**Background**

A city's traffic police want a wheeled patrol robot for pavements, squares and pedestrian streets. It should look like an officer: a four-wheeled base with an upper body and a head. It photographs offenders, reads number plates, speaks warnings and lets people call for help. A small workshop will build it, and the police depot will service it with hand tools.

**Goals**

- Patrol for eight hours on a charge, at a mean draw of 300 W.
- Drive at 1.2 m/s or faster, climb ramps of 1 in 8 and pass over objects 80 mm high between its wheels.
- Turn round in a street 6 m wide.
- Notice people and obstacles on every side.
- Carry the force's own zoom camera: body 110 x 110 x 62 mm, 850 g, powered through its network cable. The lens sits at least 1.25 m up, looks 150 degrees to either side, and tilts from 15 degrees down to 25 up.
- Show blue and red lamps on both flanks.

**Constraints**

- At most 1.5 m long, 1.85 m high and 200 kg. Driving straight, it passes a 900 mm opening.
- From full speed it stops within 0.6 m on dry paving. A stop button must work without any software.
- It works outdoors in rain: IP44 for head and torso. Panels in the sun reach 60 °C.
- It withstands 500 N against its front, 200 N from someone leaning on its forward sensor, and a passer-by's push of 150 N at the top of the head, without damage or tipping.
- The battery comes out without removing the upper body.
- Volume: 60 a year. This is a middle-priced product: cost matters, but reliability in public comes first.

---

**What the street asks of it**

I design for 180 kg, or 1,766 N. On a 1 in 8 ramp, with 3% rolling resistance, it needs 1,766 x (0.124 + 0.03) = 272 N, which is 57 N m on wheels of 210 mm radius. A 150 N push at the cap, 1.62 m up, tips with 243 N m; the weight resists with 1,766 x 0.315 = 556 N m if it is centred. For bumps I take three times the static load.

**Car steering, not skid steering**

Four fixed wheels would turn on the spot, but they scrub. At the 200 kg limit and a friction of 0.7, turning takes about 0.7 x 1,962 x 0.44 = 604 N m, or 201 N m on each side's wheels. That is far more than the ramp needs, and a 6 m street doesn't require it.

So the front wheels steer. The wheelbase is 880 mm and the track 630 mm. The steering arms lean inward, which gives about 30 degrees at the inner wheel and 21 at the outer one. The outer tyre then runs on a circle of 2 x (880 / sin 21° + 150) = 5.2 m.

**One transaxle behind**

Two hub motors would need two controllers and two brakes. One bought transaxle with a differential needs one of each. It gives 69 N m a wheel, 138 in all against the 57 needed, and 382 degrees/s, which is 1.4 m/s. Its 10 N m spring brake acts through 43.9:1, so tyre grip limits the stop.

The axle is bolted to a welded swing arm on two dampers. In front, each wheel has two wishbones and one damper. The 24 mm stroke becomes about 48 mm at the front wheels and 44 mm at the rear. Threaded spring seats trim the ride height once the robot has been weighed.

The front stub axle is 20 mm thick. With 1,320 N upward and 310 N sideways at the tyre, its root sees 1,320 x 43 + 310 x 210 = 122,000 N mm, or 155 MPa in S355 steel. Fatigue at its weld and at the sharp shoulder beside it remains to be calculated.

**Steering torque**

Turning a standing tyre takes about 440 N x 0.7 x √(150²/8 + 75²) = 28 N m, so 57 for both. The servo gives 30 N m continuously and 80 at its peak; it steers at standstill on its peak torque. At 80 N m the tie rods pull 80 / 0.085 = 940 N. A 6002 bearing in their plane takes this, so the gearbox shaft carries torque alone.

**Battery low, electronics high**

A 48 V, 55 Ah pack holds 2,640 Wh, or 8.8 hours at 300 W. It weighs 28 kg. In the torso, some 0.66 m higher, it would raise the whole robot's centre of mass by about 0.1 m. It therefore lies between the axles and slides out to the left on two runners.

The frame is welded from 40 x 40 x 2 steel tube. Where bolts cross a tube, welded sleeves keep its walls from collapsing. Four 30 mm aluminium posts carry the shelf and neck. If they bend as separate cantilevers, the head push gives 150 x 1,096 / 4 = 41,100 N mm each, or 22 MPa.

**The front takes the knocks**

A hoop of 25 x 2 tube stands ahead of the nose on an 8 mm skid plate. At 500 N its legs see 500 x 235 / 2 = 58,750 N mm, or 76 MPa. The plate sees at most 500 x 251 = 125,500 N mm at its bolt holes, or 111 MPa.

The lidar's pod stands on a 5 mm steel bracket, not on the bonnet. A 200 N lean 56.5 mm ahead of the middle of the bracket's web gives about 40 MPa at its top, which is 78 mm wide less two 5 mm screw holes.

**A head that turns without twisting cables**

A cable loop would flex at each turn and need a stop. A slip ring under the hollow spindle removes both. Two 6008 bearings, 41 mm apart between centres, hold the spindle; the head push loads the upper one with about 1,600 N, small for this size. A gearmotor turns it through a 3:1 toothed belt, with 5 N m at the head.

The cheeks are screwed to a 6 mm aluminium plate on the spindle, so pushes bypass the thin plastic floor. The camera hangs between two legs, its body's middle only 10 mm ahead of the tilt axis: 0.85 x 9.81 x 0.01 = 0.08 N m, against 1.5 from a self-locking worm drive.

**Shells for sixty robots a year**

Injection tools for shells over a metre long won't pay at this volume. Glass-fibre laminate would suit it, but needs long hand work on each shell. I choose ABS sheet, vacuum-formed and routed, which asks for draft and wide radii. Small curved trim is nylon, printed from powder without tools. Most brackets are laser-cut and folded; round parts are turned. Sharp edges can cut a hand, so those of the skid plate and all other cut plates are rounded by 0.5 mm before painting.

Warmed from 20 to 60 °C, ABS outgrows the steel frame by about 400 x 0.000078 x 40 = 1.2 mm between the shells' middle and the last belt screws along the flanks. The belt screws therefore clamp 6.5 mm steel sleeves in 10 mm holes, and the shell slides. Foam pads fill the 3 mm gap before the brackets.

**Sensing, wiring and the stop circuit**

The lidar looks ahead and to the sides; fourteen ultrasonic probes are meant to cover the near field all round. Collar camera, call button, loudspeaker and flank lamps are bought units.

Power runs down the middle and signals along the rails, with slack to the moving axle. One bundle climbs the mast. Several cables pass within about 1 mm of the belt brackets and could chafe through, so they wear braided sleeves there. The fuse plate is 5 mm thick, as 3 mm would leave its six M4 screws only 3 mm of thread. The stop button has two contacts: one drops the contactor, and with it traction and steering; the other cuts the head motors and opens the brake's lead. Neither needs software.

**Building and opening it**

The frame is welded first, then its shell brackets are drilled and tapped in a jig. Suspension, steering, mast, electronics, battery and neck follow. The lower shells and guard go on next, then deck, torso, head and wheels.

For the battery, the left skirt loses six screws, drops below the deck's lip and comes outward; two M6 screws and a catch hold the pack. A door in the back opens to the computer and pan drive, a tail hatch to the brake's release lever. The screws of all these take hexagon keys.

**Check against the brief**

- Size: met, at 1,340 long, 780 wide and 1,645 mm high. At full steering lock the front tyres reach wider.
- Mass: 180 kg is an estimate; to be weighed.
- Speed and ramp: met by calculation, 1.4 m/s and 138 N m against 57.
- Clearance: met. The skid plate's bolt heads stand 127 mm up, and about 103 at full front bump.
- Turning: met, 5.2 m.
- Eight hours: met by calculation at 8.8, but only with a new pack. Once it has lost 9.1% of its capacity, it holds less than the 2,400 Wh needed. This stays open: either the pack must grow, or the police must agree to replace it at that point, which they have still to be asked.
- Stopping: estimated at 0.48 m; to be tested. Only the rear wheels brake, so wet paving will take longer. The computer takes the distance at which it starts to brake for people from the wet stop, to be found by test before release.
- Stop without software: met.
- Camera: height and movement met. The lens is at 1,425 mm, pans 170 degrees each way and tilts from -20 to +30. The view upward is partly missed: at 25 degrees the cap's peak hides about the upper half of the picture. The peak must be cut back, at some cost to the officer's look; how far follows from the camera's widest angle, which the force has still to give. The view through the dark visor is to be tested. Power through the network cable: met, as IEEE 802.3af delivers 12.95 W against the camera's 9.
- All-round sensing: to be tested.
- Flank lamps: met.
- IP44: to be tested. Left open, the shelf's two 56 mm air outlets and its cable slots would admit more than a 1 mm wire. Steel mesh with 0.8 mm openings covers the outlets, and foam fills the slots round their cables. The mesh is 53% open and leaves the air 2 x 2,463 x 0.53 = 2,600 mm², so the cooling is to be tested with both. With plain bevels at its corners, the shelf would end up to 16 mm short of the deck's opening at the rear and barely cover it in front. One more point at each corner keeps its edge at least 137 mm from the centres of the opening's 120 mm corners, so 17 mm past them. The torso has seals at its joints, the head's cap only fits over a rim, and the cooling air leaves downward; the lower body is open below and relies on sealed units.
- Sun heat: to be tested. Across the belt screws the shells have room; along them the deck grows by up to 1.8 mm and has 0.5 free, so its lip must flex by 1.3 mm; the stress this causes in the ABS is to be worked out before release.
- Front, sensor and head loads: the members worked out above hold and the robot stays upright; the plastic parts are to be tested. The mast's posts stand beside the cross members, not over them, so the 5 mm base plate must bend under the head push; its stress has yet to be calculated, and it may have to be thicker.
- Battery access: met.
- Cost: not costed; the pieces still have to be priced for 60 a year.

The model that follows still has the cap's full peak, which must be cut back before release.

design.py (build123d, millimetres) builds the pieces and their assembly, and ends with product, the parts list, where each made piece names the folder of its shop programs. Its other words: bodies: what moves as one, the first standing still; joins: how the copies of a body hold; joints: a tree, each at 0 in the pose drawn; stops: copies that meet at the end of a range; loops: pins that close a linkage; couples: gears, screws, belts and cables; rolls: how it runs on the floor; springs: their two ends; cables: drawn only; order: each copy with the way it comes from, and how far; show: about six seconds of the product at work; along: threaded on before the wire is fixed; bends: pressed aside as the other moves; yearly: how many are made in a year; spec: the ratings, loads, sizes and flows of such a product; drives: what moves each axis; tools: tool points with their payload. Part 1 of 5:

FILE: design.py
"""Four-wheeled traffic-police patrol robot. The nose points to -y, the robot's left is +x."""

import math
from bisect import bisect
from contextlib import contextmanager
from functools import cache
from itertools import accumulate

from build123d import *


SIDES = (1, -1)
CLEAR = {2.2: 2.6, 2.9: 3.4, 3: 3.4, 3.5: 4, 4: 4.5, 5: 5.5, 6: 6.6, 8: 9, 10: 11}  # clearance holes
BEND_R = {3: 4, 5: 6, 8: 15}  # inner radius of folds, by thickness
CRUSH = {8: (14, 2.5), 10: (16, 2.5)}  # tubes welded in where bolts pass through box sections: diameter, wall
WELD_CHAMFER = 1.5  # round the crush tubes, whose welds are dressed flush
WASHERS = {"Washer M5": (5.3, 10, 1), "Axle washer": (17, 28, 2.5), "Washer M6": (6.4, 12, 1.6), "Safety washer": (5.3, 9, 0.6), "Sealing washer": (6.3, 15, 1.5)}  # bore, outside, thick
SHELL_HOLE, SHELL_GAP = 7.5, 0.3  # round the sleeves that locate a shell near its middle, and before their brackets
BELT_HOLE, DECK_HOLE = 10, 14  # the shells slide on their other sleeves: 1.25 for 40 K of heat and 0.5 for the jigs at the belt, 2 more on the bolted mast
BELT_GAP, BELT_PAD = 3, (28, 16, 4)  # the belt and apron brackets stand back from the shells; foam pads take up the scatter of welding and forming
SLEEVE_D, SLEEVE_T = 6.5, 1  # flanged steel sleeves take the shell screws' clamp, so that none lies on the ABS
SLEEVES = {"Belt sleeve": (14, 13.5), "Shell sleeve": (15, 4.4), "Apron sleeve": (15, 7.1), "Deck sleeve": (22, 3.2), "Collar sleeve": (15, 14.2), "Short sleeve": (11, 5)}  # flange, length under it
SEAL_T, SEAL_GAP = 1.5, 1  # foam tape under hatch, door and board cover; the M4 inserts stand proud by the gap and stop the squeeze at a third
INSERT_D = {3: 4, 4: 5, 5: 6}  # brass inserts, by their thread
LEAD = 0.5  # lead-in chamfer
BOND = 0.2  # bond line under glued trim

# ---- Wheels: 16 x 6.5-8 turf tyres on 8 inch rims
AXLE_Y, AXLE_Z, WHEEL_X = 440, 210, 315
TYRE_HALF, TREAD_DEPTH, TREAD_ROWS = 75, 6, 40
BEAD_R, BEAD_GRIP, BEAD_HALF, LIP_R, LIP_HALF, BARREL_R = 101.5, 2.2, 64, 117, 69, 96
RIM_SEAT, RIM_DISC, RIM_CENTRE_R, SPOKES = 10, 14, 52, 5  # the hub's face, from the tyre's middle
STUD_PCD, HUB_D = 80, 58  # four M10 studs round a pilot

WALL, DECK_WALL, DRAFT, LIP_DRAFT, EDGE_R, ARCH_R = 4, 3, 3, 1.5, 8, 55
BELT_Z, BELT_H, BELT_T, BELT_HALF, WIDEST_Y = 580, 18, 4, 345, 40
BELT_FRONT = ((2000, 12), (600, 30), (90, 90))  # arcs from the widest place on: radius, angle reached
BELT_BACK = ((1280, 21), (130, 90))  # the tail's corners
SKIRT_SHEET, END_SHEET = 6, 5  # the belt line lies on the plugs' crowns, where the shells keep nearly all of their sheet
LIP_Z, LIP_GAP = 587, SKIRT_SHEET - WALL + 1  # the deck's lip clears a skirt of full thickness by 1
HULL_IN = BELT_T + DECK_WALL + LIP_GAP  # the lower body lies inside the deck's lip
HULL_TOP, SEAM_Y, WELL_X, SILL_Z = 590, 500, 190, 198  # seams at the corners
FRONT_ARCH = ((-515, 484), (-296, 482), (-208, 336), (-150, SILL_Z))  # y, z at the outside
REAR_ARCH = ((192, SILL_Z), (288, 468), (510, 492))
PAD_OUT, PAD_TOP, PAD_BEVEL, PAD_FRONT = 13, 480, 26, ((-246, 470), (-125, 200))  # raised door panel
NOSE_FOOT, TAIL_FOOT = 168, 290
# rows of the narrow end: z, y of the face, half width behind the seam, fullness
NOSE_ROWS = ((448, 584, 196, 5), (400, 577, 150, 6), (330, 568, 128, 6), (240, 556, 117, 6), (130, 541, 108, 6))
TAIL_ROWS = ((462, None, 232, 8), (425, None, 216, 12), (350, None, 214, 12), (250, None, 212, 12))
# rows of the upper body: z, rise toward the back, y of front and back, half width, fullness front and back, taper, blend
DECK_TOP, VEST_FOOT, TORSO_TOP, TORSO_MID = 862, 842, 1240, 110
DECK_ROWS = (
    (635, 0.02, -537, 510, 257, 4.5, 3.1, 0.12, 9),
    (712, 0.08, -526, 478, 251, 4.4, 3.2, 0.12, None),
    (758, 0.05, -415, 459, 245, 3.2, 2.9, 0.08, None),
    (800, 0.01, -306, 441, 240, 2.8, 2.9, 0.02, None),
    (840, 0.00, -244, 411, 232, 2.8, 2.9, 0.00, 6),
    (DECK_TOP, 0, -221, 404, 226, 2.8, 2.9, 0.00, 8),
    (DECK_TOP, 0, -201, 384, 206, 2.8, 2.9, 0.00, None),
)
TORSO_ROWS = (
    (826, 0, -266, 422, 242, 2.8, 2.9, 0, None),
    (850, 0, -241, 414, 236, 2.8, 2.9, 0, None),
    (930, 0, -162, 394, 220, 3.1, 3.0, 0, None),
    (1050, 0, -94, 366, 195, 3.5, 3.2, 0, None),
    (1150, 0, -62, 345, 175, 3.6, 3.3, 0, None),
    (TORSO_TOP, 0, -42, 326, 156, 3.5, 3.3, 0, 20),
    (TORSO_TOP, 0, -8, 292, 122, 3.5, 3.3, 0, None),
)
FOOT_SEAL_Z, FOOT_SQUEEZE = (845, 853), 1.2  # sponge strip between the deck and the torso's foot
DECK_OPENING, DECK_SCREWS = (330, 506, 120, 108), ((183, -10), (183, 200), (0, -175), (0, 378))  # wide, long, corner, middle y
HATCH, HATCH_R, HATCH_Z, HATCH_LAP, HATCH_T = (160, 120), 15, 410, 18, 3  # service hatch in the tail
HATCH_SCREWS = (HATCH[0] + HATCH_LAP, HATCH[1] - 20)
BELT_SCREW_Y, BELT_SCREW_X = (-380, -165, 165, 420), 124  # along the flanks, and across nose and tail
SILL_SCREWS = ((235, -105), (235, 85))
APRON_SCREW_X, NOSE_SCREW_Z = 40, 215  # behind the guard's lower bar

# ---- Trim, lamps and sensors
SIDE_LAMPS, SIDE_LAMP = ((-119, 532), (214, 530)), (118, 36, 6)  # y, z of the blue and the red; size
BROW_Z, BROW_HALF, BROW_OUT, BROW_FOOT, SLOT = (570, 522), 76, 42, 478, (82, 26)  # number-plate wedge and its sensor slot
PLATE = (124, 46, 1)
INSERT, INSERT_Z, HEADLAMP_X, HEADLAMP_D = (286, 62), 430, 110, 44
PROBES, FLANK_PROBES, PROBE_Z, PROBE_D = ((140, 482), (168, 486)), (78, -262, -290), 532, 18  # x, z in the nose; y in the flanks
PROBE_BEZEL, BEZEL_R, BEZEL_SCREWS = (68, 34, 1.5), 6, (58, 24)  # round each pair in the nose, with a screw in each corner
TAIL_PROBES = ((190, PROBE_Z), (70, 312))  # x, z: they watch the way back
LIDAR_Y, LIDAR_Z, LIDAR_D, LIDAR_H, LIDAR_WINDOW, LIDAR_LEAD = -549, 710, 103, 72, (18, 57), -457
LIDAR_THREAD, LIDAR_PINS = (6.35, 1.27, 7.1), 88.9  # its foot: 1/4-20 UNC so deep, between two dowel holes
POD_D, POD_Z, POD_SPLIT, POD_TOP, POD_WEB = 128, 697, 768, 816, (90, -492, -432)  # web: wide, front and back y
PEDESTAL, POD_SCREW, POD_SEAT_Y = (108, -540, 646), (30, 661), -495  # wide, y of its face, foot z; screws' x, z
POD_GAP, POD_STALK, POD_SLEEVE = 2.5, 16, (8, 5.3, 38)  # the deck moves freely under the pod; steel sleeves in its two stalks: outside, bore, long
POD_POST_AT, POD_POST, POD_FLANGE_Z = (25, -449), (10, 45), 680  # two posts on the bracket's flange hold the pod's back: x, y; across flats, high
POD_EAR_Z, LIDAR_SLEEVE = POD_FLANGE_Z + POD_POST[1], (9, 6.6, 11)  # a steel sleeve takes the clamp of the lidar's screw too
POD_SILL, POD_DRAINS = 9, ((36, -36), (-36, -36))  # rain leaves the lidar's well by two holes, and a sill keeps it from the leads' way
ANTENNA_Y, ANTENNA = -343, (46, 54, 14)
CHEST, CHEST_Z, SPEAKER_X, SPEAKER_HOLE = (168, 96), 940, 40, 66
GRILLE = (4, 5.5, 27, 17)  # the chest panel's holes: diameter, pitch, columns, rows; 48% open
DUCT, DUCT_AT, DUCT_BORE, SPEAKER_SCREWS = (166, 76, 14), (-116, 941), 56, (152, 56)  # wide, high, corner; y of its back, z
CHEST_T, OVAL_T = 3, 4  # the chest panel spans the speakers' holes and bears a push there
COLLAR, COLLAR_Z, COLLAR_OUT, COLLAR_HOLES = (64, 96), 1168, 4, ((24, 19), (-20, 22))  # camera and call button: place, diameter
MICROPHONE, MICROPHONE_D = (21, 4), 6  # in the collar patch
OVAL, OVAL_AT, OVAL_LEAN = (270, 88), (148, 1004), 3  # shoulder panels: size, y and z, lean
STOP_Z, PANEL_HOLE = 1180, 22.5  # stop button on the back
DOOR, DOOR_R, DOOR_Z, DOOR_LAP, DOOR_T = (210, 244), 30, 1010, 20, 3  # the opening in the back, for computer, 24 V fuses and pan drive
DOOR_SCREWS = ((117, 85), (-117, 85), (117, -85), (-117, -85), (0, 130), (0, -130))
FAN, FAN_HOLE, FAN_SEAT, FAN_SCREWS = (150, 55), 125, (25, 8), 138  # filter fan in the door: flange, depth; its seat: up, out

# ---- Guard: a hoop of 25 x 2 tube, leaning forward, with three crossbars
GUARD_D, GUARD_WALL, GUARD_R, BAR_D = 25, 2, 48, 22
GUARD_TOP, GUARD_KNEE, GUARD_END = (133, -678, 387), (104, -628, 152.5), -535  # corners of its centre line; y of its ends
GUARD_BAR_Z, GUARD_FOOT_Y = (218, 293), -572

# ---- Head: heights from the floor, other sizes from the pan axis
NECK_Y, HEAD_TURN = 87, 45
HEAD_HALF, HEAD_WALL, HEAD_EDGE, HEAD_CORNER, HEAD_FLOOR, THROAT_HALF = 130, 3, 20, 32, 1281, 80
HEAD_SIDE = ((-100, 1260), (85, 1260), (168, 1335), (168, 1490), (-88, 1512))  # y, z
VISOR, VISOR_Z, VISOR_Y, VISOR_T = (228, 212, 22), 1401, (-70, -122), 2  # wide, high, corner; back and front y
CHIN_WALL_Y = -60  # in front of this the cheek's inner wall rises to the visor's recess and shuts the head beside the chin
EYE_AT, EYE_LAMP, EYE_HOLE = (42, 1452), (28, 12), 28.5  # the camera's lamps shine through holes of their own in the visor: x, z; across, deep
EAR, EAR_OUT, EAR_LIGHT_Y = ((0, 1318), (0, 1446), (135, 1385)), 6, 45
CAP_AT, CAP_TILT, CAP_WALL = (0, 20, 1500), 7, 2.5
CAP_ROWS = (
    (0, 0, -138, 152, 129, 2.5, 2.8, 0, None),
    (36, 0, -138, 152, 129, 2.5, 2.8, 0, 6),
    (66, -0.05, -145, 164, 139, 2.5, 2.8, 0, None),
    (104, -0.12, -144, 164, 140, 2.5, 2.8, 0, 26),
    (134, -0.08, -76, 84, 72, 2.3, 2.4, 0, None),
    (137, 0, -14, 14, 13, 2, 2, 0, None),
)
BAND_H, BAND_END, PEAK_OUT, PEAK_DROP, BADGE_Z, BADGE_D = 27, 50, 58, 22, 62, 28
COLLAR_D, COLLAR_H, COLLAR_PCD, NECK_D, NECK_HOLE, HEAD_PCD = 214, 9, 160, 120, 100, 64
NECK_GAP, NECK_LUG = 6, (78, 44, 22)  # under the turning sleeve; the lugs at its sides: reach, long, high
GASKET, GASKET_R, GASKET_GROOVE = (8, 3), 94, (10, 2)  # foam ring under the collar, outside its screws: wide, thick
HEAD_SPACER_D = 8  # steel spacers in the head's floor take the clamp of its four screws
HEAD_PLATE, HEAD_PLATE_Y, HEAD_PLATE_T = 224, (-58, 78), 6  # it carries the cheeks, so that a push on the head passes the ABS floor by
CHEEK_X, CHEEK_Y, CHEEK_RIB, CHEEK_BOSS = 103, (-45, 65), (8, 70), 14  # the cheeks' screws; rib under each: thick, rise up the wall
HEAD_PLATE_Z = HEAD_FLOOR + HEAD_WALL

# ---- Frame: welded 40 x 40 x 2 tube
TUBE, TUBE_WALL, TUBE_R = 40, 2, 3
BAY_Z, RAIL_Z, RAIL_X, RAIL_END, SPINE_X, SPINE_END = 160, 500, 130, 545, 45, -530
BAY_Y, CROSS_Y, CROSS_BOLT_X = (-215, 140), (-525, -215, -30, 140, 525), 50
BAY_TOP, RAIL_FOOT, RAIL_TOP, FRAME_HALF = BAY_Z + TUBE / 2, RAIL_Z - TUBE / 2, RAIL_Z + TUBE / 2, RAIL_X + TUBE / 2
SHEET, BRACKET_T, PLATE_T = 3, 5, 6  # trays, tapped brackets, and plates that carry pivots; all cut edges are rounded by 0.5 before painting, which is not drawn
BRACKET_W, BRACKET_IN, END_BRACKET = 30, 116, 70
SKID_T, SKID_BOLT_Y = 8, (-440, -290)
BATTERY, BATTERY_FLANGE, BATTERY_SCREW_X, RUNNER, RUNNER_Y = (220, 260, 260), 132, 121, 20, 90  # it slides out to the left, level, over the sill brackets
BATTERY_Z = BAY_TOP + SHEET + RUNNER
BATTERY_FLANGE_T, CATCH_GAP, CATCH_FLARE, CATCH_PAD = 3, 2.5, 12, (16, 4)  # the catch's lip: room over the flange's edge, its rise as a lead-in, its foam pad
FUSE_Z, FUSE_PLATE_H = 350, 70

PIVOT_X, KING_X, ARM_Z, ARM_SPAN, ARM_T = 90, 240, (150, 272), 84, 8
ARM = KING_X - PIVOT_X
PIVOT_OD, PIVOT_BORE, BUSH_OD, PIN_D, BUSH_L, BUSH_FLANGE = 28, 18, 20, 16, 20, (26, 1.8)
FORK_PLAY = 0.4  # the forks are welded so much wider than their sleeves and pin, and masked inside
FORK = ARM_SPAN + FORK_PLAY
SLEEVE_BORE, SWING_PIN_THREAD, TIE_THREAD = 10.2, 24, 28
BALL_D, BALL_NECK, BALL_RISE, BALL_SHANK = 30, 30, 20, 52  # ball joints: housing; to the rod, to the stud's collar, to the shank's end
BALL_FLANGE, BALL_SCREW_Y = (72, 32, 8), 26  # those of the wishbones sit in the plate on a flange
KNUCKLE_WEB, KNUCKLE_W, STEER_ARM, TIE_IN, TIE_FLATS = 24, 50, 85, 24, 19
TIE_OUT = round(KING_X * (1 - STEER_ARM / (2 * AXLE_Y)))  # Ackermann: the arms aim at the middle of the rear axle
LUG_Z = (ARM_Z[0] + BALL_RISE, ARM_Z[1] - BALL_RISE - ARM_T)  # undersides of the knuckle's two lugs
TIE_Z, TIE_Y, STEER_LOCK = LUG_Z[1] - BALL_RISE, STEER_ARM - AXLE_Y, 25
STEER_SHELF_Z, STEER_SCREWS, STEER_SHAFT, STEER_PILOT, STEER_HUB = 286, (84, 56), 14, 50, (30, 30)
STEER_BEARING, STEER_BELL, STEER_POST, STEER_POST_PCD = (15, 32, 9), 42, (19, 46), 35  # 6002 in the plane of the tie rods; its post: shank, flange
STEER_WINDOW = (136, 66)  # in the bulkheads; its sides are the lock stops, just past the servo's range
EYE_OUT, EYE_W, EAR_T, DAMPER_AT, STROKE = 28, 20, 5, 70, 12  # damper eyes; DAMPER_AT along the upper wishbone
EYE_PLAY = 1  # the dampers' lugs are welded so much wider than the eye, which turns on its bolt; the lock nut is only run up to the lug
DAMPER_FORK = EYE_W + EYE_PLAY
EYE_D, SEAT_THREAD = 22, (33, 1.5)  # an eye is 29.7 over its corners, and passes the 31.4 core of the spring seat's thread
SPRING_D, SPRING_WIRE, SPRING_ENDS = 46, 6, (24, 26)  # ENDS: from each eye to the spring's seat
BUMP_STOP, BUMP_GAP = (28, 17), 5.5  # on each damper's rod: across, long; the stroke before it touches
SWING_PIVOT, SWING_X, SWING_END, SWING_DAMPER_Y, AXLE_BOLTS = (195, 163), 127, 500, 330, 70
HUB_BEARING, HUB_IN, HUB_SPACER = (20, 47, 14), 277, 22  # 6204; x of the inner bearing
HUB_OUT = HUB_IN + 2 * HUB_BEARING[2] + HUB_SPACER
FLANGE_D, FLANGE_T, CAP_SEAT = 104, 10, 10

# ---- Mast, neck and camera
POST, POST_X, POST_Y = 30, 80, (15, 175)
BASE_T, BASE_HALF, SHELF_T, NECK_T = 5, 107, 5, 6
BASE_Z, SHELF_Z, NECK_Z = RAIL_TOP + BASE_T, DECK_TOP - DECK_WALL, TORSO_TOP - WALL  # their top faces
NECK_BEARING, NECK_SPACER, HOUSING_D, HOUSING_PCD, CABLE_BORE = (40, 68, 15), 26, 78, 90, 25  # 6008
HOUSING_Z = NECK_Z - NECK_T
PULLEY_Z = HOUSING_Z - 2 * NECK_BEARING[2] - NECK_SPACER  # top of both pulleys
BELT_PITCH, PULLEY_TEETH, PULLEY_H, PULLEY_BORE, PAN_CENTRES, PAN_BELT = 5, (48, 16), 26, 36, 78.4, (12, 2)  # HTD 325-5M
YOKE_W, PAN_BRACKET_W = 80, 40  # flat bar
PAN_SEAT_Z, PAN_PCD, PAN_FEET_X, SLEEVE_LID = PULLEY_Z - PULLEY_H - 7, 35, 48, 2
TILT_AT, YOKE_HALF, CRADLE_HALF, CRADLE_DROP, CAMERA = (-10, 1425), 76, 70, 34, (110, 110, 62)
TILT_HUB, TILT_PIN = (25.4, 9.2, 19), (8, 8, 11)  # across, thick, screw circle; shoulder screw
PAN_SLIDE = (11, 3)  # slots in the pan bracket's feet: inward to lay the belt on, outward to tension it
CAMERA_SCREWS, TILT_SCREWS = ((30, 53), (-30, 53)), ((9, -52), (-9, -52), (9, -66), (-9, -66))
SLIP_RING, SLIP_FLANGE, SLIP_PCD, SLIP_ROTOR, SLIP_Z = (30, 56), (48, 3), 40, (14, 31), 1122  # capsule, flange, rotor: across, long; z of its seat under the spindle
SLIP_BRACKET_W, SLIP_LEG_Y, SLIP_FEET, SLIP_BUSH = 56, 28, (17, 11), 12  # its bracket; the rubber bush by which the spindle turns the rotor
DRIVER_HOLE = 8  # in the yoke's other leg, for the driver that turns the tilt motor's screws

# ---- Electrics. Units on the base plate and the shelf: x, y, turn, long, wide, high
BASE_UNITS = {"Contactor": (-32, 42, 90, 56, 44, 62), "Precharge relay": (32, 42, 90, 60, 30, 28), "Drive controller": (0, -122, 0, 165, 96, 46), "Converter 24 V": (0, 236, 0, 140, 56, 32), "Converter 12 V": (0, 488, 180, 140, 44, 32)}
SHELF_UNITS = {"Router": (0, 110, 0, 110, 70, 28), "Fuse block": (0, 210, 0, 70, 30, 28), "Amplifier": (128, 95, 90, 100, 54, 30), "Network switch": (-128, 95, 90, 100, 54, 30), "Computer": (0, 302, 0, 150, 100, 62)}
FUSE_UNITS = {"Main fuse": (100, 0, 0, 60, 30, 28), "Charge fuse": (0, 0, 0, 54, 30, 28), "Branch fuses": (-100, 0, 0, 54, 30, 28)}  # on the fuse plate, facing the right skirt
UNITS = BASE_UNITS | SHELF_UNITS | FUSE_UNITS
UNIT_EAR, OUTLET_D, OUTLET_AT = 8, 56, (128, 212)  # the cooling air leaves downward through the shelf
OUTLET_MESH = (64, 0.6)  # woven wire over each outlet: across, thick
BOARD, BOARD_CORNER, BOARD_Y, BOARD_RISE = (160, 110, 1.6), 3, 362, 10
BOARD_HOLES = ((75, 50), (-75, 50), (75, -50), (-75, -50), (0, 50), (-3, -34))
BOX, BOX_WALL, BOX_R, COVER_T = (200, 150, 56), 3, 8, 3  # the board's sealed box
BOX_MOUTH, BOX_RIM, BOX_EARS = (184, 134), (15, 10), (160, 184)  # rim: wide, high; screws to the base plate
COVER_SCREWS = [*((x, s * 76.5) for s in SIDES for x in (-80, 0, 80)), *((s * 101.5, 0) for s in SIDES)]
CABLE_WAYS = {"base": ((106, 150, 26),), "shelf": ((10, 100, 30), (241, 132, 16))}  # slots: y, long, wide
GLANDS = {"Front": (0, 0, 140), "Left": (90, 0, 90), "Rear": (180, -35, 30), "Right": (270, 0, 90)}  # multi-cable glands: turn to their wall, place along it, long
GLAND_Z, GLAND_W, VENT_AT, VENT_D = 32, 14, (180, 35), 12  # a membrane vent lets the box breathe
SOCKETS = {  # on the chassis board: x, y, turn, poles, JST series. Only plugs of like 12 V loads fit each other's sockets
    "Supply": (35, 46, 180, 2, "VH"), "Fan": (-57, -47, 0, 2, "XH"), "Stop button": (-39, -47, 0, 4, "VH"), "Pan": (-18, -47, 0, 6, "XH"), "Head": (7, -47, 0, 8, "XH"), "Computer": (30, -47, 0, 3, "PH"), "Brake": (56, -47, 0, 3, "VH"),
    "Drive": (72, -32, 90, 7, "XH"), "Headlamps": (72, -14, 90, 2, "XH"), "Left probes": (72, 0, 90, 4, "XH"), "Left lamps": (72, 16, 90, 3, "XH"), "Charge": (72, 32, 90, 2, "PH"),
    "Contactor": (-72, -32, 270, 5, "XH"), "Lidar": (-72, -14, 270, 2, "XH"), "Right probes": (-72, 0, 270, 4, "XH"), "Right lamps": (-72, 16, 270, 3, "XH"), "Tail probes": (-72, 32, 270, 4, "XH"),
}


# ======================================================================= Curves and skins
def sin(a):
    return math.sin(math.radians(a))


def cos(a):
    return math.cos(math.radians(a))


def belt_arcs(inset):
    """The left half of the plan outline, front to back: centre, radius, first and last bearing of each arc."""
    arcs = []
    for way, run in ((-1, BELT_FRONT), (1, BELT_BACK)):
        at, last = Vector(BELT_HALF, WIDEST_Y), 0
        for radius, angle in run:
            centre = at - Vector(cos(last), way * sin(last)) * radius
            arcs.append((centre, radius - inset, *sorted((way * last, way * angle))))
            at, last = centre + Vector(cos(angle), way * sin(angle)) * radius, angle
    return sorted(arcs, key=lambda arc: arc[2])


def belt_line(inset):
    """The same half outline as close points."""
    points = [c + Vector(cos(t), sin(t)) * r for c, r, a, b in belt_arcs(inset) for t in (a + (b - a) * k / 60 for k in range(60))]
    c, r, _, _ = belt_arcs(inset)[-1]
    return [Vector(0, points[0].Y), *points, c + Vector(0, r), Vector(0, c.Y + r)]


def belt_face(inset):
    """The plan outline as a face of true arcs."""
    arcs = [Edge.make_three_point_arc(*(c + Vector(cos(t), sin(t)) * r for t in (a, (a + b) / 2, b))) for c, r, a, b in belt_arcs(inset)]
    ends = [Edge.make_line(p, (-p.X, p.Y)) for p in (arcs[0] @ 0, arcs[-1] @ 1)]
    return Face(Wire([*arcs, *ends, *(arc.mirror(Plane.YZ) for arc in arcs)]))


def on_flank(y, z, inset, side=1):
    """The place so far inside the outline at y: its z points outward, its x runs level."""
    c, r = next((c, r) for c, r, a, b in belt_arcs(0) if c.Y + r * sin(b) >= y)
    s = (y - c.Y) / r
    out = Vector(side * math.sqrt(1 - s * s), s)
    return Plane(Vector(side * c.X, c.Y, z) + out * (r - inset), Vector(0, 0, 1).cross(out), out).location


def on_end(x, z, inset, end):
    """The place on the flat front (end -1) or back (end 1) of the outline."""
    return Plane((x, belt_line(inset)[0 if end < 0 else -1].Y, z), (-end, 0, 0), (0, end, 0)).location


def spaced(points, count):
    """count + 1 points at even steps along a run of close points."""
    run = [0, *accumulate((b - a).length for a, b in zip(points, points[1:]))]
    spots = [(min(bisect(run, s := run[-1] * k / count), len(run) - 1), s) for k in range(count + 1)]
    return [points[i - 1] + (points[i] - points[i - 1]) * ((s - run[i - 1]) / (run[i] - run[i - 1])) for i, s in spots]


def full(t, power):
    """The point at bearing t on a unit outline: 2 is a circle, 6 nearly a square."""
    r = (abs(cos(t)) ** power + abs(sin(t)) ** power) ** (-1 / power)
    return r * cos(t), r * sin(t)


def ring(row, mid, count):
    """The left half of a level or raked section, front to back."""
    z, rise, front, back, half, fore, aft, taper = row[:8]
    points = []
    for k in range(-180, 181):
        u, v = full(k / 2, fore if k < 0 else aft)
        y = mid + v * (mid - front if k < 0 else back - mid)
        points.append(Vector(half * u * (1 - taper * v * v * (k < 0)), y, z + rise * y))
    return spaced(points, count)


def blended(rings, blends, step=40):
    """Sections of a skin that runs from ring to ring and rounds each corner over its blend, or as widely as it can."""
    def toward(a, b, reach):
        return [p + (q - p) * (min(0.42, reach / (q - p).length) if reach else 0.5) for p, q in zip(a, b)]

    def gap(a, b):
        return sum((q - p).length for p, q in zip(a, b)) / len(a)

    def straight(a, b):
        n = 0 if gap(a, b) < 1 else max(3, round(gap(a, b) / step))
        return [[p + (q - p) * (0.5 - cos(180 * k / n) / 2) for p, q in zip(a, b)] for k in range(1, n + 1)]

    out = [rings[0]]
    for before, corner, after, reach in zip(rings, rings[1:], rings[2:], blends[1:]):
        a, b = toward(corner, before, reach), toward(corner, after, reach)
        out += straight(out[-1], a)
        out += [[p * (1 - t) ** 2 + c * 2 * t * (1 - t) + q * t * t for p, c, q in zip(a, corner, b)] for t in (0.25, 0.5, 0.75, 1)]
    return out + straight(out[-1], rings[-1])


def whole(halves, closed=True):
    """Whole sections from their left halves."""
    return [[*h, *(Vector(-p.X, p.Y, p.Z) for p in h[-2:0:-1])] if closed else [*(Vector(-p.X, p.Y, p.Z) for p in h[:0:-1]), *h] for h in halves]


def grown(rings, by, closed=True):
    """The sections moved outward by so much; the first and last stay flat."""
    def tangent(a, p, b):
        before, after = (p - a).length or 1e-9, (b - p).length or 1e-9
        return (p - a) * (after / before) + (b - p) * (before / after)

    out = []
    for i, row in enumerate(rings):
        low, high, n = rings[max(i - 1, 0)], rings[min(i + 1, len(rings) - 1)], len(row)
        out.append([])
        for j, p in enumerate(row):
            a, b = (row[j - 1], row[(j + 1) % n]) if closed else (row[max(j - 1, 0)], row[min(j + 1, n - 1)])
            up = high[j] - low[j] if low is row or high is row else tangent(low[j], p, high[j])
            out[-1].append(p + (b - a).cross(up).normalized() * by)
    for i in (0, -1):
        lift = sum(q.Z - p.Z for p, q in zip(rings[i], out[i])) / len(out[i])
        out[i] = [Vector(q.X, q.Y, p.Z + lift) for p, q in zip(rings[i], out[i])]
    return out


def lofted(rings, closed=True, back_x=None):
    """A smooth solid: the sections steer its upright curves, which are lofted round it. Open sections are shut by a chord, or at back_x."""
    knots = [0] * 3 + list(range(len(rings) - 2)) + [len(rings) - 3] * 3
    ribs = [Wire([Edge.make_bspline(points, knots, 3)]) for points in zip(*rings)]
    back = len(ribs) // 2
    if closed:
        ribs = ribs[back:] + ribs[:back + 1]
    faces = list(Shell.make_loft(ribs).faces())
    rims = faces[0].edges().sort_by(Axis.Z)
    if closed:
        return Solid(Shell([*faces, Face(Wire([rims[0]])), Face(Wire([rims[-1]]))])).fix()
    if back_x:
        return Solid.extrude(faces[0], (back_x - max(p.X for row in rings for p in row), 0, 0)).fix()
    lines = [Edge.make_line(row[0], row[-1]) for row in (rings[0], rings[-1])]
    faces += [Face(Wire([rim, line])) for rim, line in zip((rims[0], rims[-1]), lines)]
    return Solid(Shell([*faces, *Shell.make_loft([ribs[0], ribs[-1]], ruled=True).faces()])).fix()


@cache
def deck_sections():
    lip = [[p + Vector(0, 0, z) for p in spaced(belt_line(BELT_T + (z - LIP_Z) * sin(LIP_DRAFT)), 40)] for z in (BELT_Z - BELT_H, BELT_Z + BELT_H / 2 + 6)]
    halves = blended([*lip, *(ring(row, TORSO_MID if row[0] > 750 else WIDEST_Y, 40) for row in DECK_ROWS)], [None, 7, *(row[8] for row in DECK_ROWS)])
    return whole([[*half[:-1], half[-2] * 0.3 + half[-1] * 0.7, half[-1]] for half in halves])  # one more point keeps the back flat


@cache
def deck_skin(by=0):
    return lofted(grown(deck_sections(), by))


@cache
def torso_sections():
    return whole(blended([ring(row, TORSO_MID, 28) for row in TORSO_ROWS], [row[8] for row in TORSO_ROWS]))


@cache
def torso_skin(by=0):
    return lofted(grown(torso_sections(), by))


@cache
def end_skin(end, by=0):
    """The nose (end -1) or tail (end 1): the outline's end above, a narrow apron below."""
    base, count = SEAM_Y - 25, 20
    line = [Vector(p.X, -abs(p.Y) if p.Y * end > 0 else 0) for p in belt_line(HULL_IN)[::-end]]
    last = next(i for i, p in enumerate(line) if p.Y > -base)
    a, b = line[last - 1], line[last]
    top = spaced([*line[:last], a + (b - a) * ((-base - a.Y) / (b.Y - a.Y))], count)
    rings = []
    for z, face, half, power in (NOSE_ROWS if end < 0 else TAIL_ROWS)[::-1]:
        deep = (face or -top[0].Y) - base
        rings.append(spaced([Vector(half * u * (1 + 0.1 * v), -base + deep * v, z) for u, v in (full(k / 2, power) for k in range(-180, 1))], count))
    brow = FRONT_ARCH[0][1] - 4 if end < 0 else REAR_ARCH[-1][1] - 8
    rings += [[p + Vector(0, 0, z) for p in top] for z in (brow, HULL_TOP + 30)]
    skin = lofted(grown(whole(blended(rings, [None] * (len(rings) - 2) + [10, None], 35 - 5 * end), False), by, False), False)
    return skin if end < 0 else skin.mirror(Plane.XZ)


@cache
def flank_sections():
    """Level sections of the left flank: the outline, and on it the raised door panel with its bevels."""
    (y0, z0), (y1, z1) = PAD_FRONT
    rows = []
    for z in (*range(SILL_Z - 40, PAD_TOP - 60, 60), *range(PAD_TOP - 50, PAD_TOP + 25, 5), *range(PAD_TOP + 35, HULL_TOP + 70, 50)):
        edge, rows = y0 + (y1 - y0) * (min(z, PAD_TOP + 40) - z0) / (z1 - z0), [*rows, []]
        for k in range(-40, 91):
            y = edge + 8 * k + (-edge - 210) * (k / 40 if k < 0 else k / 90) ** 2
            out = PAD_OUT * min(1, max(0, (PAD_TOP - z) / PAD_BEVEL)) * min(1, max(0, (y - edge) / PAD_BEVEL))
            c, r = next((c, r) for c, r, a, b in belt_arcs(HULL_IN)[1:-1] if c.Y + r * sin(b) >= y or b == BELT_BACK[0][1])
            rows[-1].append(Vector(c.X + math.sqrt(r * r - (y - c.Y) ** 2) + out, y, z))
    return rows


@cache
def skirt_skin(by=0):
    """The left flank as a solid, with two wheel wells and the sill drafted inward."""
    corners, out = [*FRONT_ARCH, *REAR_ARCH], BELT_HALF + 20
    with BuildPart() as flank:
        with BuildSketch(Plane.YZ.offset(out)) as shape:
            Polygon(*corners, (corners[-1][0], HULL_TOP + 20), (corners[0][0], HULL_TOP + 20), align=None)
            fillet([v for v in shape.vertices() if SILL_Z + 1 < v.Y < HULL_TOP and abs(v.X) < SEAM_Y], ARCH_R)
            fillet([v for v in shape.vertices() if v.Y < SILL_Z + 1], 2 * EDGE_R)
            if by:
                offset(amount=by, kind=Kind.INTERSECTION)
        face = shape.sketch.face()
        well = Solid.extrude_taper(face, Vector(-(out - WELL_X + 15), 0, 0), -DRAFT)
        add(well & lofted(grown(flank_sections(), by, False), False, 100))
        outside = max(flank.faces().filter_by(GeomType.BSPLINE), key=lambda f: f.area)
        fillet([e for e in outside.edges() if abs((e @ 0.5).Y) < SEAM_Y and (e @ 0.5).Z < HULL_TOP], EDGE_R + by)
    return flank.part


def sill_plane(side=1):
    """The underside of a skirt; its z points down and out by the draft."""
    return Plane((side * (BELT_HALF + 20), 0, SILL_Z), (0, 1, 0), (side * sin(DRAFT), 0, -cos(DRAFT)))


def on_skin(skin, start, way, lift=0):
    """Where a line first meets a skin: its z points outward, its x runs level."""
    at, out = min(skin.find_intersection_points(Axis(start, way)), key=lambda hit: (hit[0] - Vector(start)).length)
    out = Vector(out.X if start[0] else 0, out.Y, out.Z).normalized() * (1 if out.dot(Vector(way)) < 0 else -1)
    return Plane(at + out * lift, Vector(0, 0, 1).cross(out), out).location


def on_nose(x, z, lift=0):
    return on_skin(end_skin(-1), (x, -900, z), (0, 1, 0), lift)


def on_torso(x, z, end=-1, lift=0):
    return on_skin(torso_skin(), (x, end * 900, z), (0, -end, 0), lift)


def on_bonnet(lift=0):
    return on_skin(deck_skin(), (0, ANTENNA_Y, 1200), (0, 0, -1), lift)


def on_belt(inset):
    """The belt screws: four along each flank, then two each across nose and tail."""
    return [*(on_flank(y, BELT_Z, inset, s) for s in SIDES for y in BELT_SCREW_Y), *(on_end(s * BELT_SCREW_X, BELT_Z, inset, e) for e in (-1, 1) for s in SIDES)]


def on_sill(side, x, y):
    plane = sill_plane(side)
    return plane.location * Pos(y, (x - abs(plane.origin.X)) / plane.y_dir.X * side)


def grid(wide, long):
    """Four corners of a rectangle about the origin."""
    return [(sx * wide / 2, sy * long / 2) for sy in SIDES for sx in SIDES]


def circle(across, count, start=0):
    return [(across / 2 * cos(start + 360 * k / count), across / 2 * sin(start + 360 * k / count)) for k in range(count)]


def drill(places, d, depth=24):
    """Holes in the part that is being built, along each place's z and reaching as far in as out."""
    with Locations(*places):
        Cylinder(d / 2, depth, mode=Mode.SUBTRACT)


def bore(places, d, depth):
    """Blind holes from each place inward."""
    with Locations(*places):
        Cylinder(d / 2, depth, align=DOWN, mode=Mode.SUBTRACT)


def slab(x, y, z, mode=Mode.ADD):
    """A block between the given pairs of coordinates."""
    with Locations((min(x), min(y), min(z))):
        Box(abs(x[1] - x[0]), abs(y[1] - y[0]), abs(z[1] - z[0]), align=Align.MIN, mode=mode)


def rounded(wide, high, corner):
    with BuildSketch() as sketch:
        RectangleRounded(wide, high, corner)
    return sketch.sketch


def oblong(long, wide, angle=0):
    with BuildSketch() as sketch:
        SlotOverall(long, wide, rotation=angle)
    return sketch.sketch


UP, DOWN = (Align.CENTER, Align.CENTER, Align.MIN), (Align.CENTER, Align.CENTER, Align.MAX)
FAR = (-2000, 2000)


# ======================================================================= Body shells
@cache
def make_deck():
    with BuildPart() as deck:
        add(deck_skin())
        add(deck_skin(-DECK_WALL), mode=Mode.SUBTRACT)
        split(bisect_by=Plane.XY.offset(BELT_Z - BELT_H / 2))
        with BuildSketch(Plane.XY.offset(DECK_TOP)), Locations((0, DECK_OPENING[3])):
            RectangleRounded(*DECK_OPENING[:3])
        extrude(amount=10, both=True, mode=Mode.SUBTRACT)
        for places, d in deck_holes():
            drill(places, d, 2 * d + 10)
    return deck.part


def deck_screws():
    return [Pos(x, y, DECK_TOP) for x, y in sorted({(s * x, y) for x, y in DECK_SCREWS for s in SIDES})]


def deck_holes():
    bosses = [on_skin(deck_skin(), (s * POD_SCREW[0], -900, POD_SCREW[1]), (0, 1, 0)).position for s in SIDES]
    lead = on_skin(deck_skin(), (0, LIDAR_LEAD, 1200), (0, 0, -1)).position
    posts = [on_skin(deck_skin(), (x, y, 1200), (0, 0, -1)).position for x, y in pod_posts()]
    return ((on_belt(BELT_T), BELT_HOLE), (deck_screws(), DECK_HOLE), ([Pos(p) * Rot(90, 0, 0) for p in bosses], POD_STALK + 6), ([Pos(p) for p in posts], POD_POST[0] + 8), ([Pos(lead)], 20), ([on_bonnet()], 12))


def pod_posts():
    return [(s * POD_POST_AT[0], POD_POST_AT[1]) for s in SIDES]


@cache
def make_foot_seal():
    """A hollow sponge strip, drawn solid and following the gap"""
    with BuildPart() as seal:
        slab(FAR, FAR, FOOT_SEAL_Z)
        add(torso_skin(FOOT_SQUEEZE - WALL), mode=Mode.INTERSECT)
        add(deck_skin(), mode=Mode.SUBTRACT)
    return seal.part


@cache
def make_torso():
    with BuildPart() as torso:
        add(torso_skin())
        add(torso_skin(-WALL), mode=Mode.SUBTRACT)
        split(bisect_by=Plane.XY.offset(VEST_FOOT))
        drill([(0, NECK_Y, TORSO_TOP)], NECK_HOLE)
        extrude(door_face() * door_outline(0), 40, both=True, mode=Mode.SUBTRACT)
        for places, d in torso_holes():
            drill(places, d, d / 2 + 12)
    return torso.part


def collar_screws(z):
    return [Pos(x, NECK_Y + y, z) for x, y in circle(COLLAR_PCD, 4)]


def door_face():
    return on_torso(0, DOOR_Z, 1)


def door_outline(more):
    return rounded(DOOR[0] + 2 * more, DOOR[1] + 2 * more, DOOR_R + more)


def fan_seat():
    return door_face() * Pos(0, *FAN_SEAT)


def door_screws(lift=0):
    return [on_torso(x, DOOR_Z + z, 1, lift) for x, z in DOOR_SCREWS]


def torso_holes():
    collar = on_torso(0, COLLAR_Z)
    return (
        (collar_screws(TORSO_TOP), SHELL_HOLE),
        ([on_torso(s * SPEAKER_X, CHEST_Z) for s in SIDES], SPEAKER_HOLE),
        *(([collar * Pos(0, v)], d + 2) for v, d in COLLAR_HOLES),
        ([on_torso(0, STOP_Z, 1)], PANEL_HOLE),
        ([collar * Pos(MICROPHONE)], MICROPHONE_D + 2),
        (door_screws(), INSERT_D[4]),
    )


@cache
def make_nose():
    with BuildPart() as nose:
        add(end_skin(-1))
        add(end_skin(-1, -WALL), mode=Mode.SUBTRACT)
        slab(FAR, (-900, -SEAM_Y - 0.5), (NOSE_FOOT, HULL_TOP), Mode.INTERSECT)
        for places, d in nose_holes():
            drill(places, d, d / 2 + 12)
    return nose.part


def nose_screws(lift=0):
    return [on_nose(0, NOSE_SCREW_Z, lift) * Pos(s * APRON_SCREW_X, 0) for s in SIDES]


def insert_face():
    """The flat front of the nose insert."""
    return on_nose(0, INSERT_Z, 4)


def nose_holes():
    return (
        (on_belt(HULL_IN)[8:10], BELT_HOLE),
        (nose_screws(), SHELL_HOLE),
        (bezel_screws(1) + bezel_screws(-1), 1.8),
        ([insert_face() * Pos(s * HEADLAMP_X, 0, -8) for s in SIDES], HEADLAMP_D + 2),
        ([on_nose(s * x, z) for x, z in PROBES for s in SIDES], PROBE_D + 0.2),
        ([on_nose(0, BROW_Z[1])], 16),
    )


def hatch_face():
    return on_end(0, HATCH_Z, HULL_IN, 1)


@cache
def make_tail():
    with BuildPart() as tail:
        add(end_skin(1))
        add(end_skin(1, -WALL), mode=Mode.SUBTRACT)
        slab(FAR, (SEAM_Y + 0.5, 900), (TAIL_FOOT, HULL_TOP), Mode.INTERSECT)
        with BuildSketch(hatch_face()):
            RectangleRounded(*HATCH, HATCH_R)
        extrude(amount=20, both=True, mode=Mode.SUBTRACT)
        for places, d in tail_holes():
            drill(places, d)
    return tail.part


def tail_holes():
    return (
        (on_belt(HULL_IN)[10:], BELT_HOLE),
        (tail_screws(HULL_IN), SHELL_HOLE),
        ([hatch_face() * Pos(spot) for spot in grid(*HATCH_SCREWS)], INSERT_D[4]),
        (tail_probes(), PROBE_D + 0.2),
    )


def tail_probes(lift=0):
    """From the upper left one down and across to the upper right one."""
    return [on_skin(end_skin(1), (x, 900, z), (0, -1, 0), lift) for x, z in both_sides(TAIL_PROBES)]


def tail_screws(inset):
    return [on_end(s * BELT_SCREW_X, 2 * RAIL_Z - BELT_Z, inset, 1) for s in SIDES]


@cache
def make_left_skirt():
    with BuildPart() as skirt:
        add(skirt_skin())
        add(skirt_skin(-WALL), mode=Mode.SUBTRACT)
        slab((WELL_X, 900), (-SEAM_Y, SEAM_Y), (0, HULL_TOP), Mode.INTERSECT)
        for places, d in skirt_holes(1):
            drill(places, d)
    return skirt.part


@cache
def make_right_skirt():
    with BuildPart() as skirt:
        add(mirror(make_left_skirt(), Plane.YZ, mode=Mode.PRIVATE))
    return skirt.part


def skirt_holes(side):
    return (
        ([on_flank(y, BELT_Z, HULL_IN, side) for y in BELT_SCREW_Y], BELT_HOLE),
        ([on_sill(side, x, y) for x, y in SILL_SCREWS], SHELL_HOLE),
        ([on_flank(y, z, HULL_IN, side) for y, z in SIDE_LAMPS], 12),
        ([on_flank(y, PROBE_Z, HULL_IN, side) for y in FLANK_PROBES], PROBE_D + 0.2),
    )


@cache
def make_belt_strip():
    with BuildPart() as strip:
        extrude(Pos(0, 0, BELT_Z - BELT_H / 2) * (belt_face(0) - belt_face(BELT_T)), BELT_H, dir=(0, 0, 1))
        drill(on_belt(0), SLEEVES["Belt sleeve"][0] + 0.5)  # the belt screws' heads sink in it
    return strip.part


# ======================================================================= Trim
def overlay(skin, place, outline, thick, lift=BOND):
    """A panel of that outline which lies on a skin."""
    with BuildPart() as panel:
        extrude(place * outline, 45, both=True)
        add(skin(lift + thick), mode=Mode.INTERSECT)
        add(skin(lift), mode=Mode.SUBTRACT)
    return panel.part


@cache
def make_chest_panel():
    face, (d, pitch, columns, rows) = on_torso(0, CHEST_Z), GRILLE
    spots = [((k - (columns - 1 - row % 2) / 2) * pitch, (row - (rows - 1) / 2) * pitch * sin(60)) for row in range(rows) for k in range(columns - row % 2)]
    with BuildPart() as panel:
        add(overlay(torso_skin, face, rounded(*CHEST, 8), CHEST_T))
        drill([face * Pos(spot) for spot in spots], d, 30)
    return panel.part


def duct_back():
    """The speaker's seat; its z points to the chest."""
    return Pos(0, *DUCT_AT) * Rot(90, 0, 0)


@cache
def make_speaker_duct():
    """Bonded inside the chest. Its two bores lie level, so that rain runs out again through the grille."""
    with BuildPart() as duct:
        extrude(duct_back() * rounded(*DUCT), 90)
        add(torso_skin(-WALL - BOND), mode=Mode.INTERSECT)
        drill([duct_back() * Pos(s * SPEAKER_X, 0) for s in SIDES], DUCT_BORE, 200)
        bore([duct_back() * Pos(spot) * Rot(180, 0, 0) for spot in grid(*SPEAKER_SCREWS)], 2.8, 8)
    return duct.part


@cache
def make_service_door():
    with BuildPart() as door:
        add(overlay(torso_skin, door_face(), door_outline(DOOR_LAP), DOOR_T, SEAL_GAP))
        with BuildPart():  # a flat seat for the fan
            extrude(fan_seat() * rounded(FAN[0] + 6, FAN[0] + 6, 8), -25)
            add(torso_skin(SEAL_GAP + DOOR_T / 2), mode=Mode.SUBTRACT)
        extrude(fan_seat() * rounded(FAN_HOLE, FAN_HOLE, 3), 30, both=True, mode=Mode.SUBTRACT)
        bore([fan_seat() * Pos(spot) for spot in grid(FAN_SCREWS, FAN_SCREWS)], 2.8, 7.5)
        drill(door_screws(), CLEAR[4])
    return door.part


@cache
def make_door_seal():
    """Foam tape round the opening, inside its screws."""
    return overlay(torso_skin, door_face(), door_outline(5.5) - door_outline(0.5), SEAL_T, 0)


@cache
def make_flat_seal(opening, corner):
    """Foam tape round an opening in a flat face."""
    with BuildPart() as seal:
        for more, mode in ((5.5, Mode.ADD), (0.5, Mode.SUBTRACT)):
            extrude(rounded(opening[0] + 2 * more, opening[1] + 2 * more, corner + more), SEAL_T, dir=(0, 0, 1), mode=mode)
    return seal.part


@cache
def make_belt_pad():
    with BuildPart() as pad:
        extrude(rounded(*BELT_PAD[:2], 2), BELT_PAD[2], dir=(0, 0, 1))
        drill([(0, 0)], SHELL_HOLE)
    return pad.part


@cache
def bezel_face(side):
    """Midway between a pair of probes; its x runs through both."""
    inner, outer = (on_nose(side * x, z).position for x, z in PROBES)
    middle = on_nose(side * (PROBES[0][0] + PROBES[1][0]) / 2, (PROBES[0][1] + PROBES[1][1]) / 2)
    out, along = middle.z_axis.direction, outer - inner
    return Plane(middle.position, along - out * along.dot(out), out).location


def bezel_screws(side, lift=0):
    face = bezel_face(side)
    return [on_skin(end_skin(-1), tuple((face * Pos(u, v, 30)).position), -face.z_axis.direction, lift) for u, v in grid(*BEZEL_SCREWS)]


@cache
def make_left_probe_bezel():
    with BuildPart() as bezel:
        add(overlay(lambda by: end_skin(-1, by), bezel_face(1), rounded(*PROBE_BEZEL[:2], BEZEL_R), PROBE_BEZEL[2]))
        drill([on_nose(x, z) for x, z in PROBES], PROBE_D + 6.4)
        drill(bezel_screws(1), CLEAR[2.2])
    return bezel.part

@cache
def make_right_probe_bezel():
    with BuildPart() as bezel:
        add(mirror(make_left_probe_bezel(), Plane.YZ, mode=Mode.PRIVATE))
    return bezel.part


@cache
def make_left_oval():
    face = on_skin(torso_skin(), (900, *OVAL_AT), (-1, 0, 0))
    with BuildPart() as oval:
        add(overlay(torso_skin, face, oblong(*OVAL, 90 - OVAL_LEAN), OVAL_T))
    return oval.part


@cache
def make_right_oval():
    with BuildPart() as oval:
        add(mirror(make_left_oval(), Plane.YZ, mode=Mode.PRIVATE))
    return oval.part


@cache
def make_collar_patch():
    face = on_torso(0, COLLAR_Z, lift=COLLAR_OUT)
    with BuildPart() as patch:
        with BuildSketch(face):
            SlotOverall(COLLAR[1], COLLAR[0], rotation=90)
        extrude(amount=-20)
        fillet(patch.faces().sort_by(Axis(face.position, face.z_axis.direction))[-1].edges(), 2)
        add(torso_skin(BOND), mode=Mode.SUBTRACT)
        for v, d in COLLAR_HOLES:
            drill([face * Pos(0, v)], d + 0.4)
        drill([face * Pos(MICROPHONE)], MICROPHONE_D + 0.4)
    return patch.part


@cache
def make_nose_insert():
    face = insert_face()
    with BuildPart() as insert:
        with BuildSketch(face):
            SlotOverall(*INSERT)
        extrude(amount=-35)
        fillet(insert.faces().sort_by(Axis(face.position, face.z_axis.direction))[-1].edges(), 2)
        add(end_skin(-1, BOND), mode=Mode.SUBTRACT)
        drill([face * Pos(s * HEADLAMP_X, 0) for s in SIDES], HEADLAMP_D + 0.4, 80)
    return insert.part


def brow_faces():
    """The wedge's upper face, for the number plate, and its lower face, for the depth sensor."""
    y = belt_line(HULL_IN)[0].Y
    top, tip, foot = Vector(0, y - 14, BROW_Z[0]), Vector(0, y - BROW_OUT, BROW_Z[1]), Vector(0, y - 6, BROW_FOOT)
    return [Plane((a + b) / 2, (1, 0, 0), (b - a).cross(Vector(1, 0, 0))).location for a, b in ((top, tip), (tip, foot))], (top, tip, foot)


@cache
def make_brow():
    (_, under), (top, tip, foot) = brow_faces()
    back = top.Y + 24
    with BuildPart() as brow:
        with BuildSketch(Plane.YZ):
            Polygon((back, top.Z), *((p.Y, p.Z) for p in (top, tip, foot)), (back, foot.Z), align=None)
        extrude(amount=BROW_HALF + 8, both=True)
        with BuildSketch(Plane.XY.offset(foot.Z)):
            Polygon((BROW_HALF + 6, back), (-BROW_HALF - 6, back), (10 - BROW_HALF, tip.Y - 1), (BROW_HALF - 10, tip.Y - 1), align=None)
        extrude(amount=100, dir=(0, 0, 1), mode=Mode.INTERSECT)
        add(end_skin(-1, BOND), mode=Mode.SUBTRACT)
        with Locations(under):
            Box(SLOT[0] + 0.4, SLOT[1] + 0.4, 12, align=DOWN, mode=Mode.SUBTRACT)
        slab((-SLOT[0] / 2, SLOT[0] / 2), (tip.Y + 22, back), (BROW_Z[1] - 16, BROW_Z[1] + 14), Mode.SUBTRACT)
    return brow.part


@cache
def make_number_plate():
    with BuildPart() as plate:
        with BuildSketch():
            RectangleRounded(*PLATE[:2], 3)
        extrude(amount=PLATE[2])
    return plate.part


def pod_outline(back):
    with BuildSketch() as outline:
        with Locations((0, LIDAR_Y)):
            Circle(POD_D / 2)
        Polygon((-POD_D / 2 + 1, LIDAR_Y + 10), (POD_D / 2 - 1, LIDAR_Y + 10), (POD_WEB[0] / 2 - 6, back), (6 - POD_WEB[0] / 2, back), align=None)
    return outline.sketch


def pod_seats():
    """Where the pod's stalks stand on the bracket."""
    return [Pos(s * POD_SCREW[0], POD_SEAT_Y, POD_SCREW[1]) * Rot(90, 0, 0) for s in SIDES]


@cache
def make_lidar_pod():
    wide, face, foot = PEDESTAL
    with BuildPart() as pod:
        extrude(Pos(0, 0, POD_Z) * pod_outline(POD_WEB[2]), POD_SPLIT - POD_Z, dir=(0, 0, 1))
        fillet(pod.faces().sort_by(Axis.Z)[0].edges(), 4)
        with BuildSketch(Plane.XY.offset(foot)), Locations((0, face + 40)):
            RectangleRounded(wide, 80, 10)
        extrude(amount=POD_Z - foot + 1)
        slab(FAR, (-900, POD_WEB[1]), (LIDAR_Z + LIDAR_WINDOW[0] - 2, POD_TOP), Mode.SUBTRACT)
        bore([(0, LIDAR_Y, POD_TOP)], LIDAR_D + 1, POD_TOP - LIDAR_Z)
        slab((-12, 12), (LIDAR_Y, POD_WEB[1] + 48), (LIDAR_Z, POD_SPLIT), Mode.SUBTRACT)  # way for the lidar's leads
        drill([(0, LIDAR_LEAD, LIDAR_Z)], 20)
        slab((9 - POD_WEB[0] / 2, POD_WEB[0] / 2 - 9), (POD_WEB[1] + 26, POD_WEB[2] - 3), (POD_Z + 4, POD_SPLIT), Mode.SUBTRACT)
        slab((-20, 20), (POD_WEB[1] + 4, POD_WEB[2] - 3), (LIDAR_Z, POD_SPLIT), Mode.SUBTRACT)
        slab((-21, 21), (POD_WEB[1], POD_WEB[1] + 4), (LIDAR_Z - 1, LIDAR_Z + POD_SILL))
        drill([(x, LIDAR_Y + y, LIDAR_Z) for x, y in POD_DRAINS], 6, 40)
        slab((-20, 20), (face + 4, face + 60), (foot + 4, POD_Z - 1), Mode.SUBTRACT)
        for s in SIDES:  # ears that lie on the posts
            slab((s * (POD_POST_AT[0] - 12), s * (POD_WEB[0] / 2 - 8)), (POD_WEB[1] + 25, POD_WEB[2] - 2), (POD_EAR_Z, POD_EAR_Z + SLEEVES["Short sleeve"][1]))
        add(deck_skin(POD_GAP), mode=Mode.SUBTRACT)
        drill([(x, y, POD_EAR_Z) for x, y in pod_posts()], SHELL_HOLE)
        with Locations(*pod_seats()):
            Cylinder(POD_STALK / 2, POD_SEAT_Y - face - 1, align=UP)
        drill(pod_seats(), POD_SLEEVE[0] + BOND, 100)
        bore([at * Pos(0, 0, POD_SEAT_Y - face) for at in pod_seats()], WASHERS["Washer M5"][1] + 0.5, POD_SEAT_Y - face - POD_SLEEVE[2])
        drill([(0, LIDAR_Y, POD_Z + 10)], LIDAR_SLEEVE[0] + BOND, 20.5)
        drill([(0, LIDAR_Y, POD_Z)], 13, 4)
        with Locations(*((s * LIDAR_PINS / 2, LIDAR_Y, LIDAR_Z) for s in SIDES)):
            Cylinder(1.8, 3, align=UP)
        bore([(s * 28, POD_WEB[1] + 18, POD_SPLIT) for s in SIDES], 2.8, 14)
    return pod.part


@cache
def make_lidar_cap():
    with BuildPart() as cap:
        extrude(Pos(0, 0, POD_SPLIT) * pod_outline(POD_WEB[2]), POD_TOP - POD_SPLIT, dir=(0, 0, 1))
        with BuildSketch(Plane.YZ):
            Polygon((POD_WEB[1] + 20, POD_TOP), (POD_WEB[2], POD_SPLIT + 3), (POD_WEB[2], POD_TOP), align=None)
        extrude(amount=POD_D, both=True, mode=Mode.SUBTRACT)
        fillet(cap.faces().sort_by(Axis.Z)[-1].edges().filter_by(lambda e: (e @ 0.5).Y < POD_WEB[1] + 19), 6)
        bore([(0, LIDAR_Y, POD_TOP - 4)], POD_D - 14, 60)
        spots = [(s * 28, POD_WEB[1] + 18, POD_TOP) for s in SIDES]
        drill(spots, CLEAR[3.5], 120)
        bore(spots, 7.5, POD_TOP - POD_SPLIT - 5)
    return cap.part


# ======================================================================= Head shells, about the pan axis
def head_block(inset):
    with BuildPart() as block:
        with BuildSketch(Plane.YZ) as side:
            Polygon(*HEAD_SIDE, align=None)
            fillet(side.vertices(), HEAD_CORNER)
            if inset:
                offset(amount=-inset)
        extrude(amount=HEAD_HALF - inset, both=True)
        fillet(block.faces().filter_by(Axis.X).edges(), HEAD_EDGE - inset)
        slab((-THROAT_HALF - inset, THROAT_HALF + inset), FAR, (0, HEAD_FLOOR + inset), Mode.SUBTRACT)
    return block.part


def visor_block(inset, deeper=0):
    """The visor's form: a rounded tray that narrows toward its face."""
    with BuildPart() as block:
        with BuildSketch(Plane.XZ.offset(-VISOR_Y[0] - deeper)), Locations((0, VISOR_Z)):
            more = deeper * math.tan(math.radians(DRAFT)) - inset
            RectangleRounded(VISOR[0] + 2 * more, VISOR[1] + 2 * more, VISOR[2] + more)
        extrude(amount=VISOR_Y[0] - VISOR_Y[1] + deeper - inset, taper=DRAFT)
        fillet(block.faces().sort_by(Axis.Y)[0].edges(), 14 - inset)
    return block.part


def cap_place():
    return Pos(CAP_AT) * Rot(-CAP_TILT, 0, 0)


@cache
def cap_skin(by=0):
    return lofted(grown(whole(blended([ring(row, 0, 20) for row in CAP_ROWS], [row[8] for row in CAP_ROWS])), by))


def cap_rim(by):
    """The outline of the cap's band."""
    points = grown(whole([ring((z, *CAP_ROWS[0][1:]), 0, 20) for z in (0, 1)]), by)[0]
    return Face(Wire([Edge.make_spline(points, periodic=True)]))


def cap_screws():
    return [on_skin(cap_skin(), (s * 108, 400, 9), (0, -1, 0)) for s in SIDES]


def head_back_line():
    """The middle line of the head's floor and back, from the chin up to the cap: y, z."""
    half, (_, (y0, z0), (y1, z1), (_, z2), _) = HEAD_WALL / 2, HEAD_SIDE
    rise = Vector(y1 - y0, z1 - z0).normalized()
    ramp = Vector(y0, z0) + Vector(-rise.Y, rise.X) * half
    chin, floor, back = VISOR_Y[0] + half, HEAD_FLOOR + half, y1 - half
    nape = Vector(back, z2 - 20)
    return [Vector(chin, floor + 24), Vector(chin, floor), ramp + rise * ((floor - ramp.Y) / rise.Y), ramp + rise * ((back - ramp.X) / rise.X), nape, nape + Vector(-sin(35), cos(35)) * 13]


def head_back_section(thick):
    with BuildSketch() as section:
        with BuildLine():
            FilletPolyline(*head_back_line(), radius=[r + HEAD_WALL / 2 for r in (BEND_R[HEAD_WALL], *[HEAD_CORNER - HEAD_WALL] * 3)])
        trace(line_width=thick)
    return section.sketch


@cache
def make_head_back():
    """A strip of ABS, bent hot: chin, floor and back of the head."""
    with BuildPart() as back:
        extrude(Plane.YZ * head_back_section(HEAD_WALL), THROAT_HALF - 0.1, both=True)
        drill([(0, 0, HEAD_FLOOR)], 30, 10)
        drill([(x, y, HEAD_FLOOR) for x, y in circle(HEAD_PCD, 4, 45)], HEAD_SPACER_D + 0.2, 10)
    return back.part
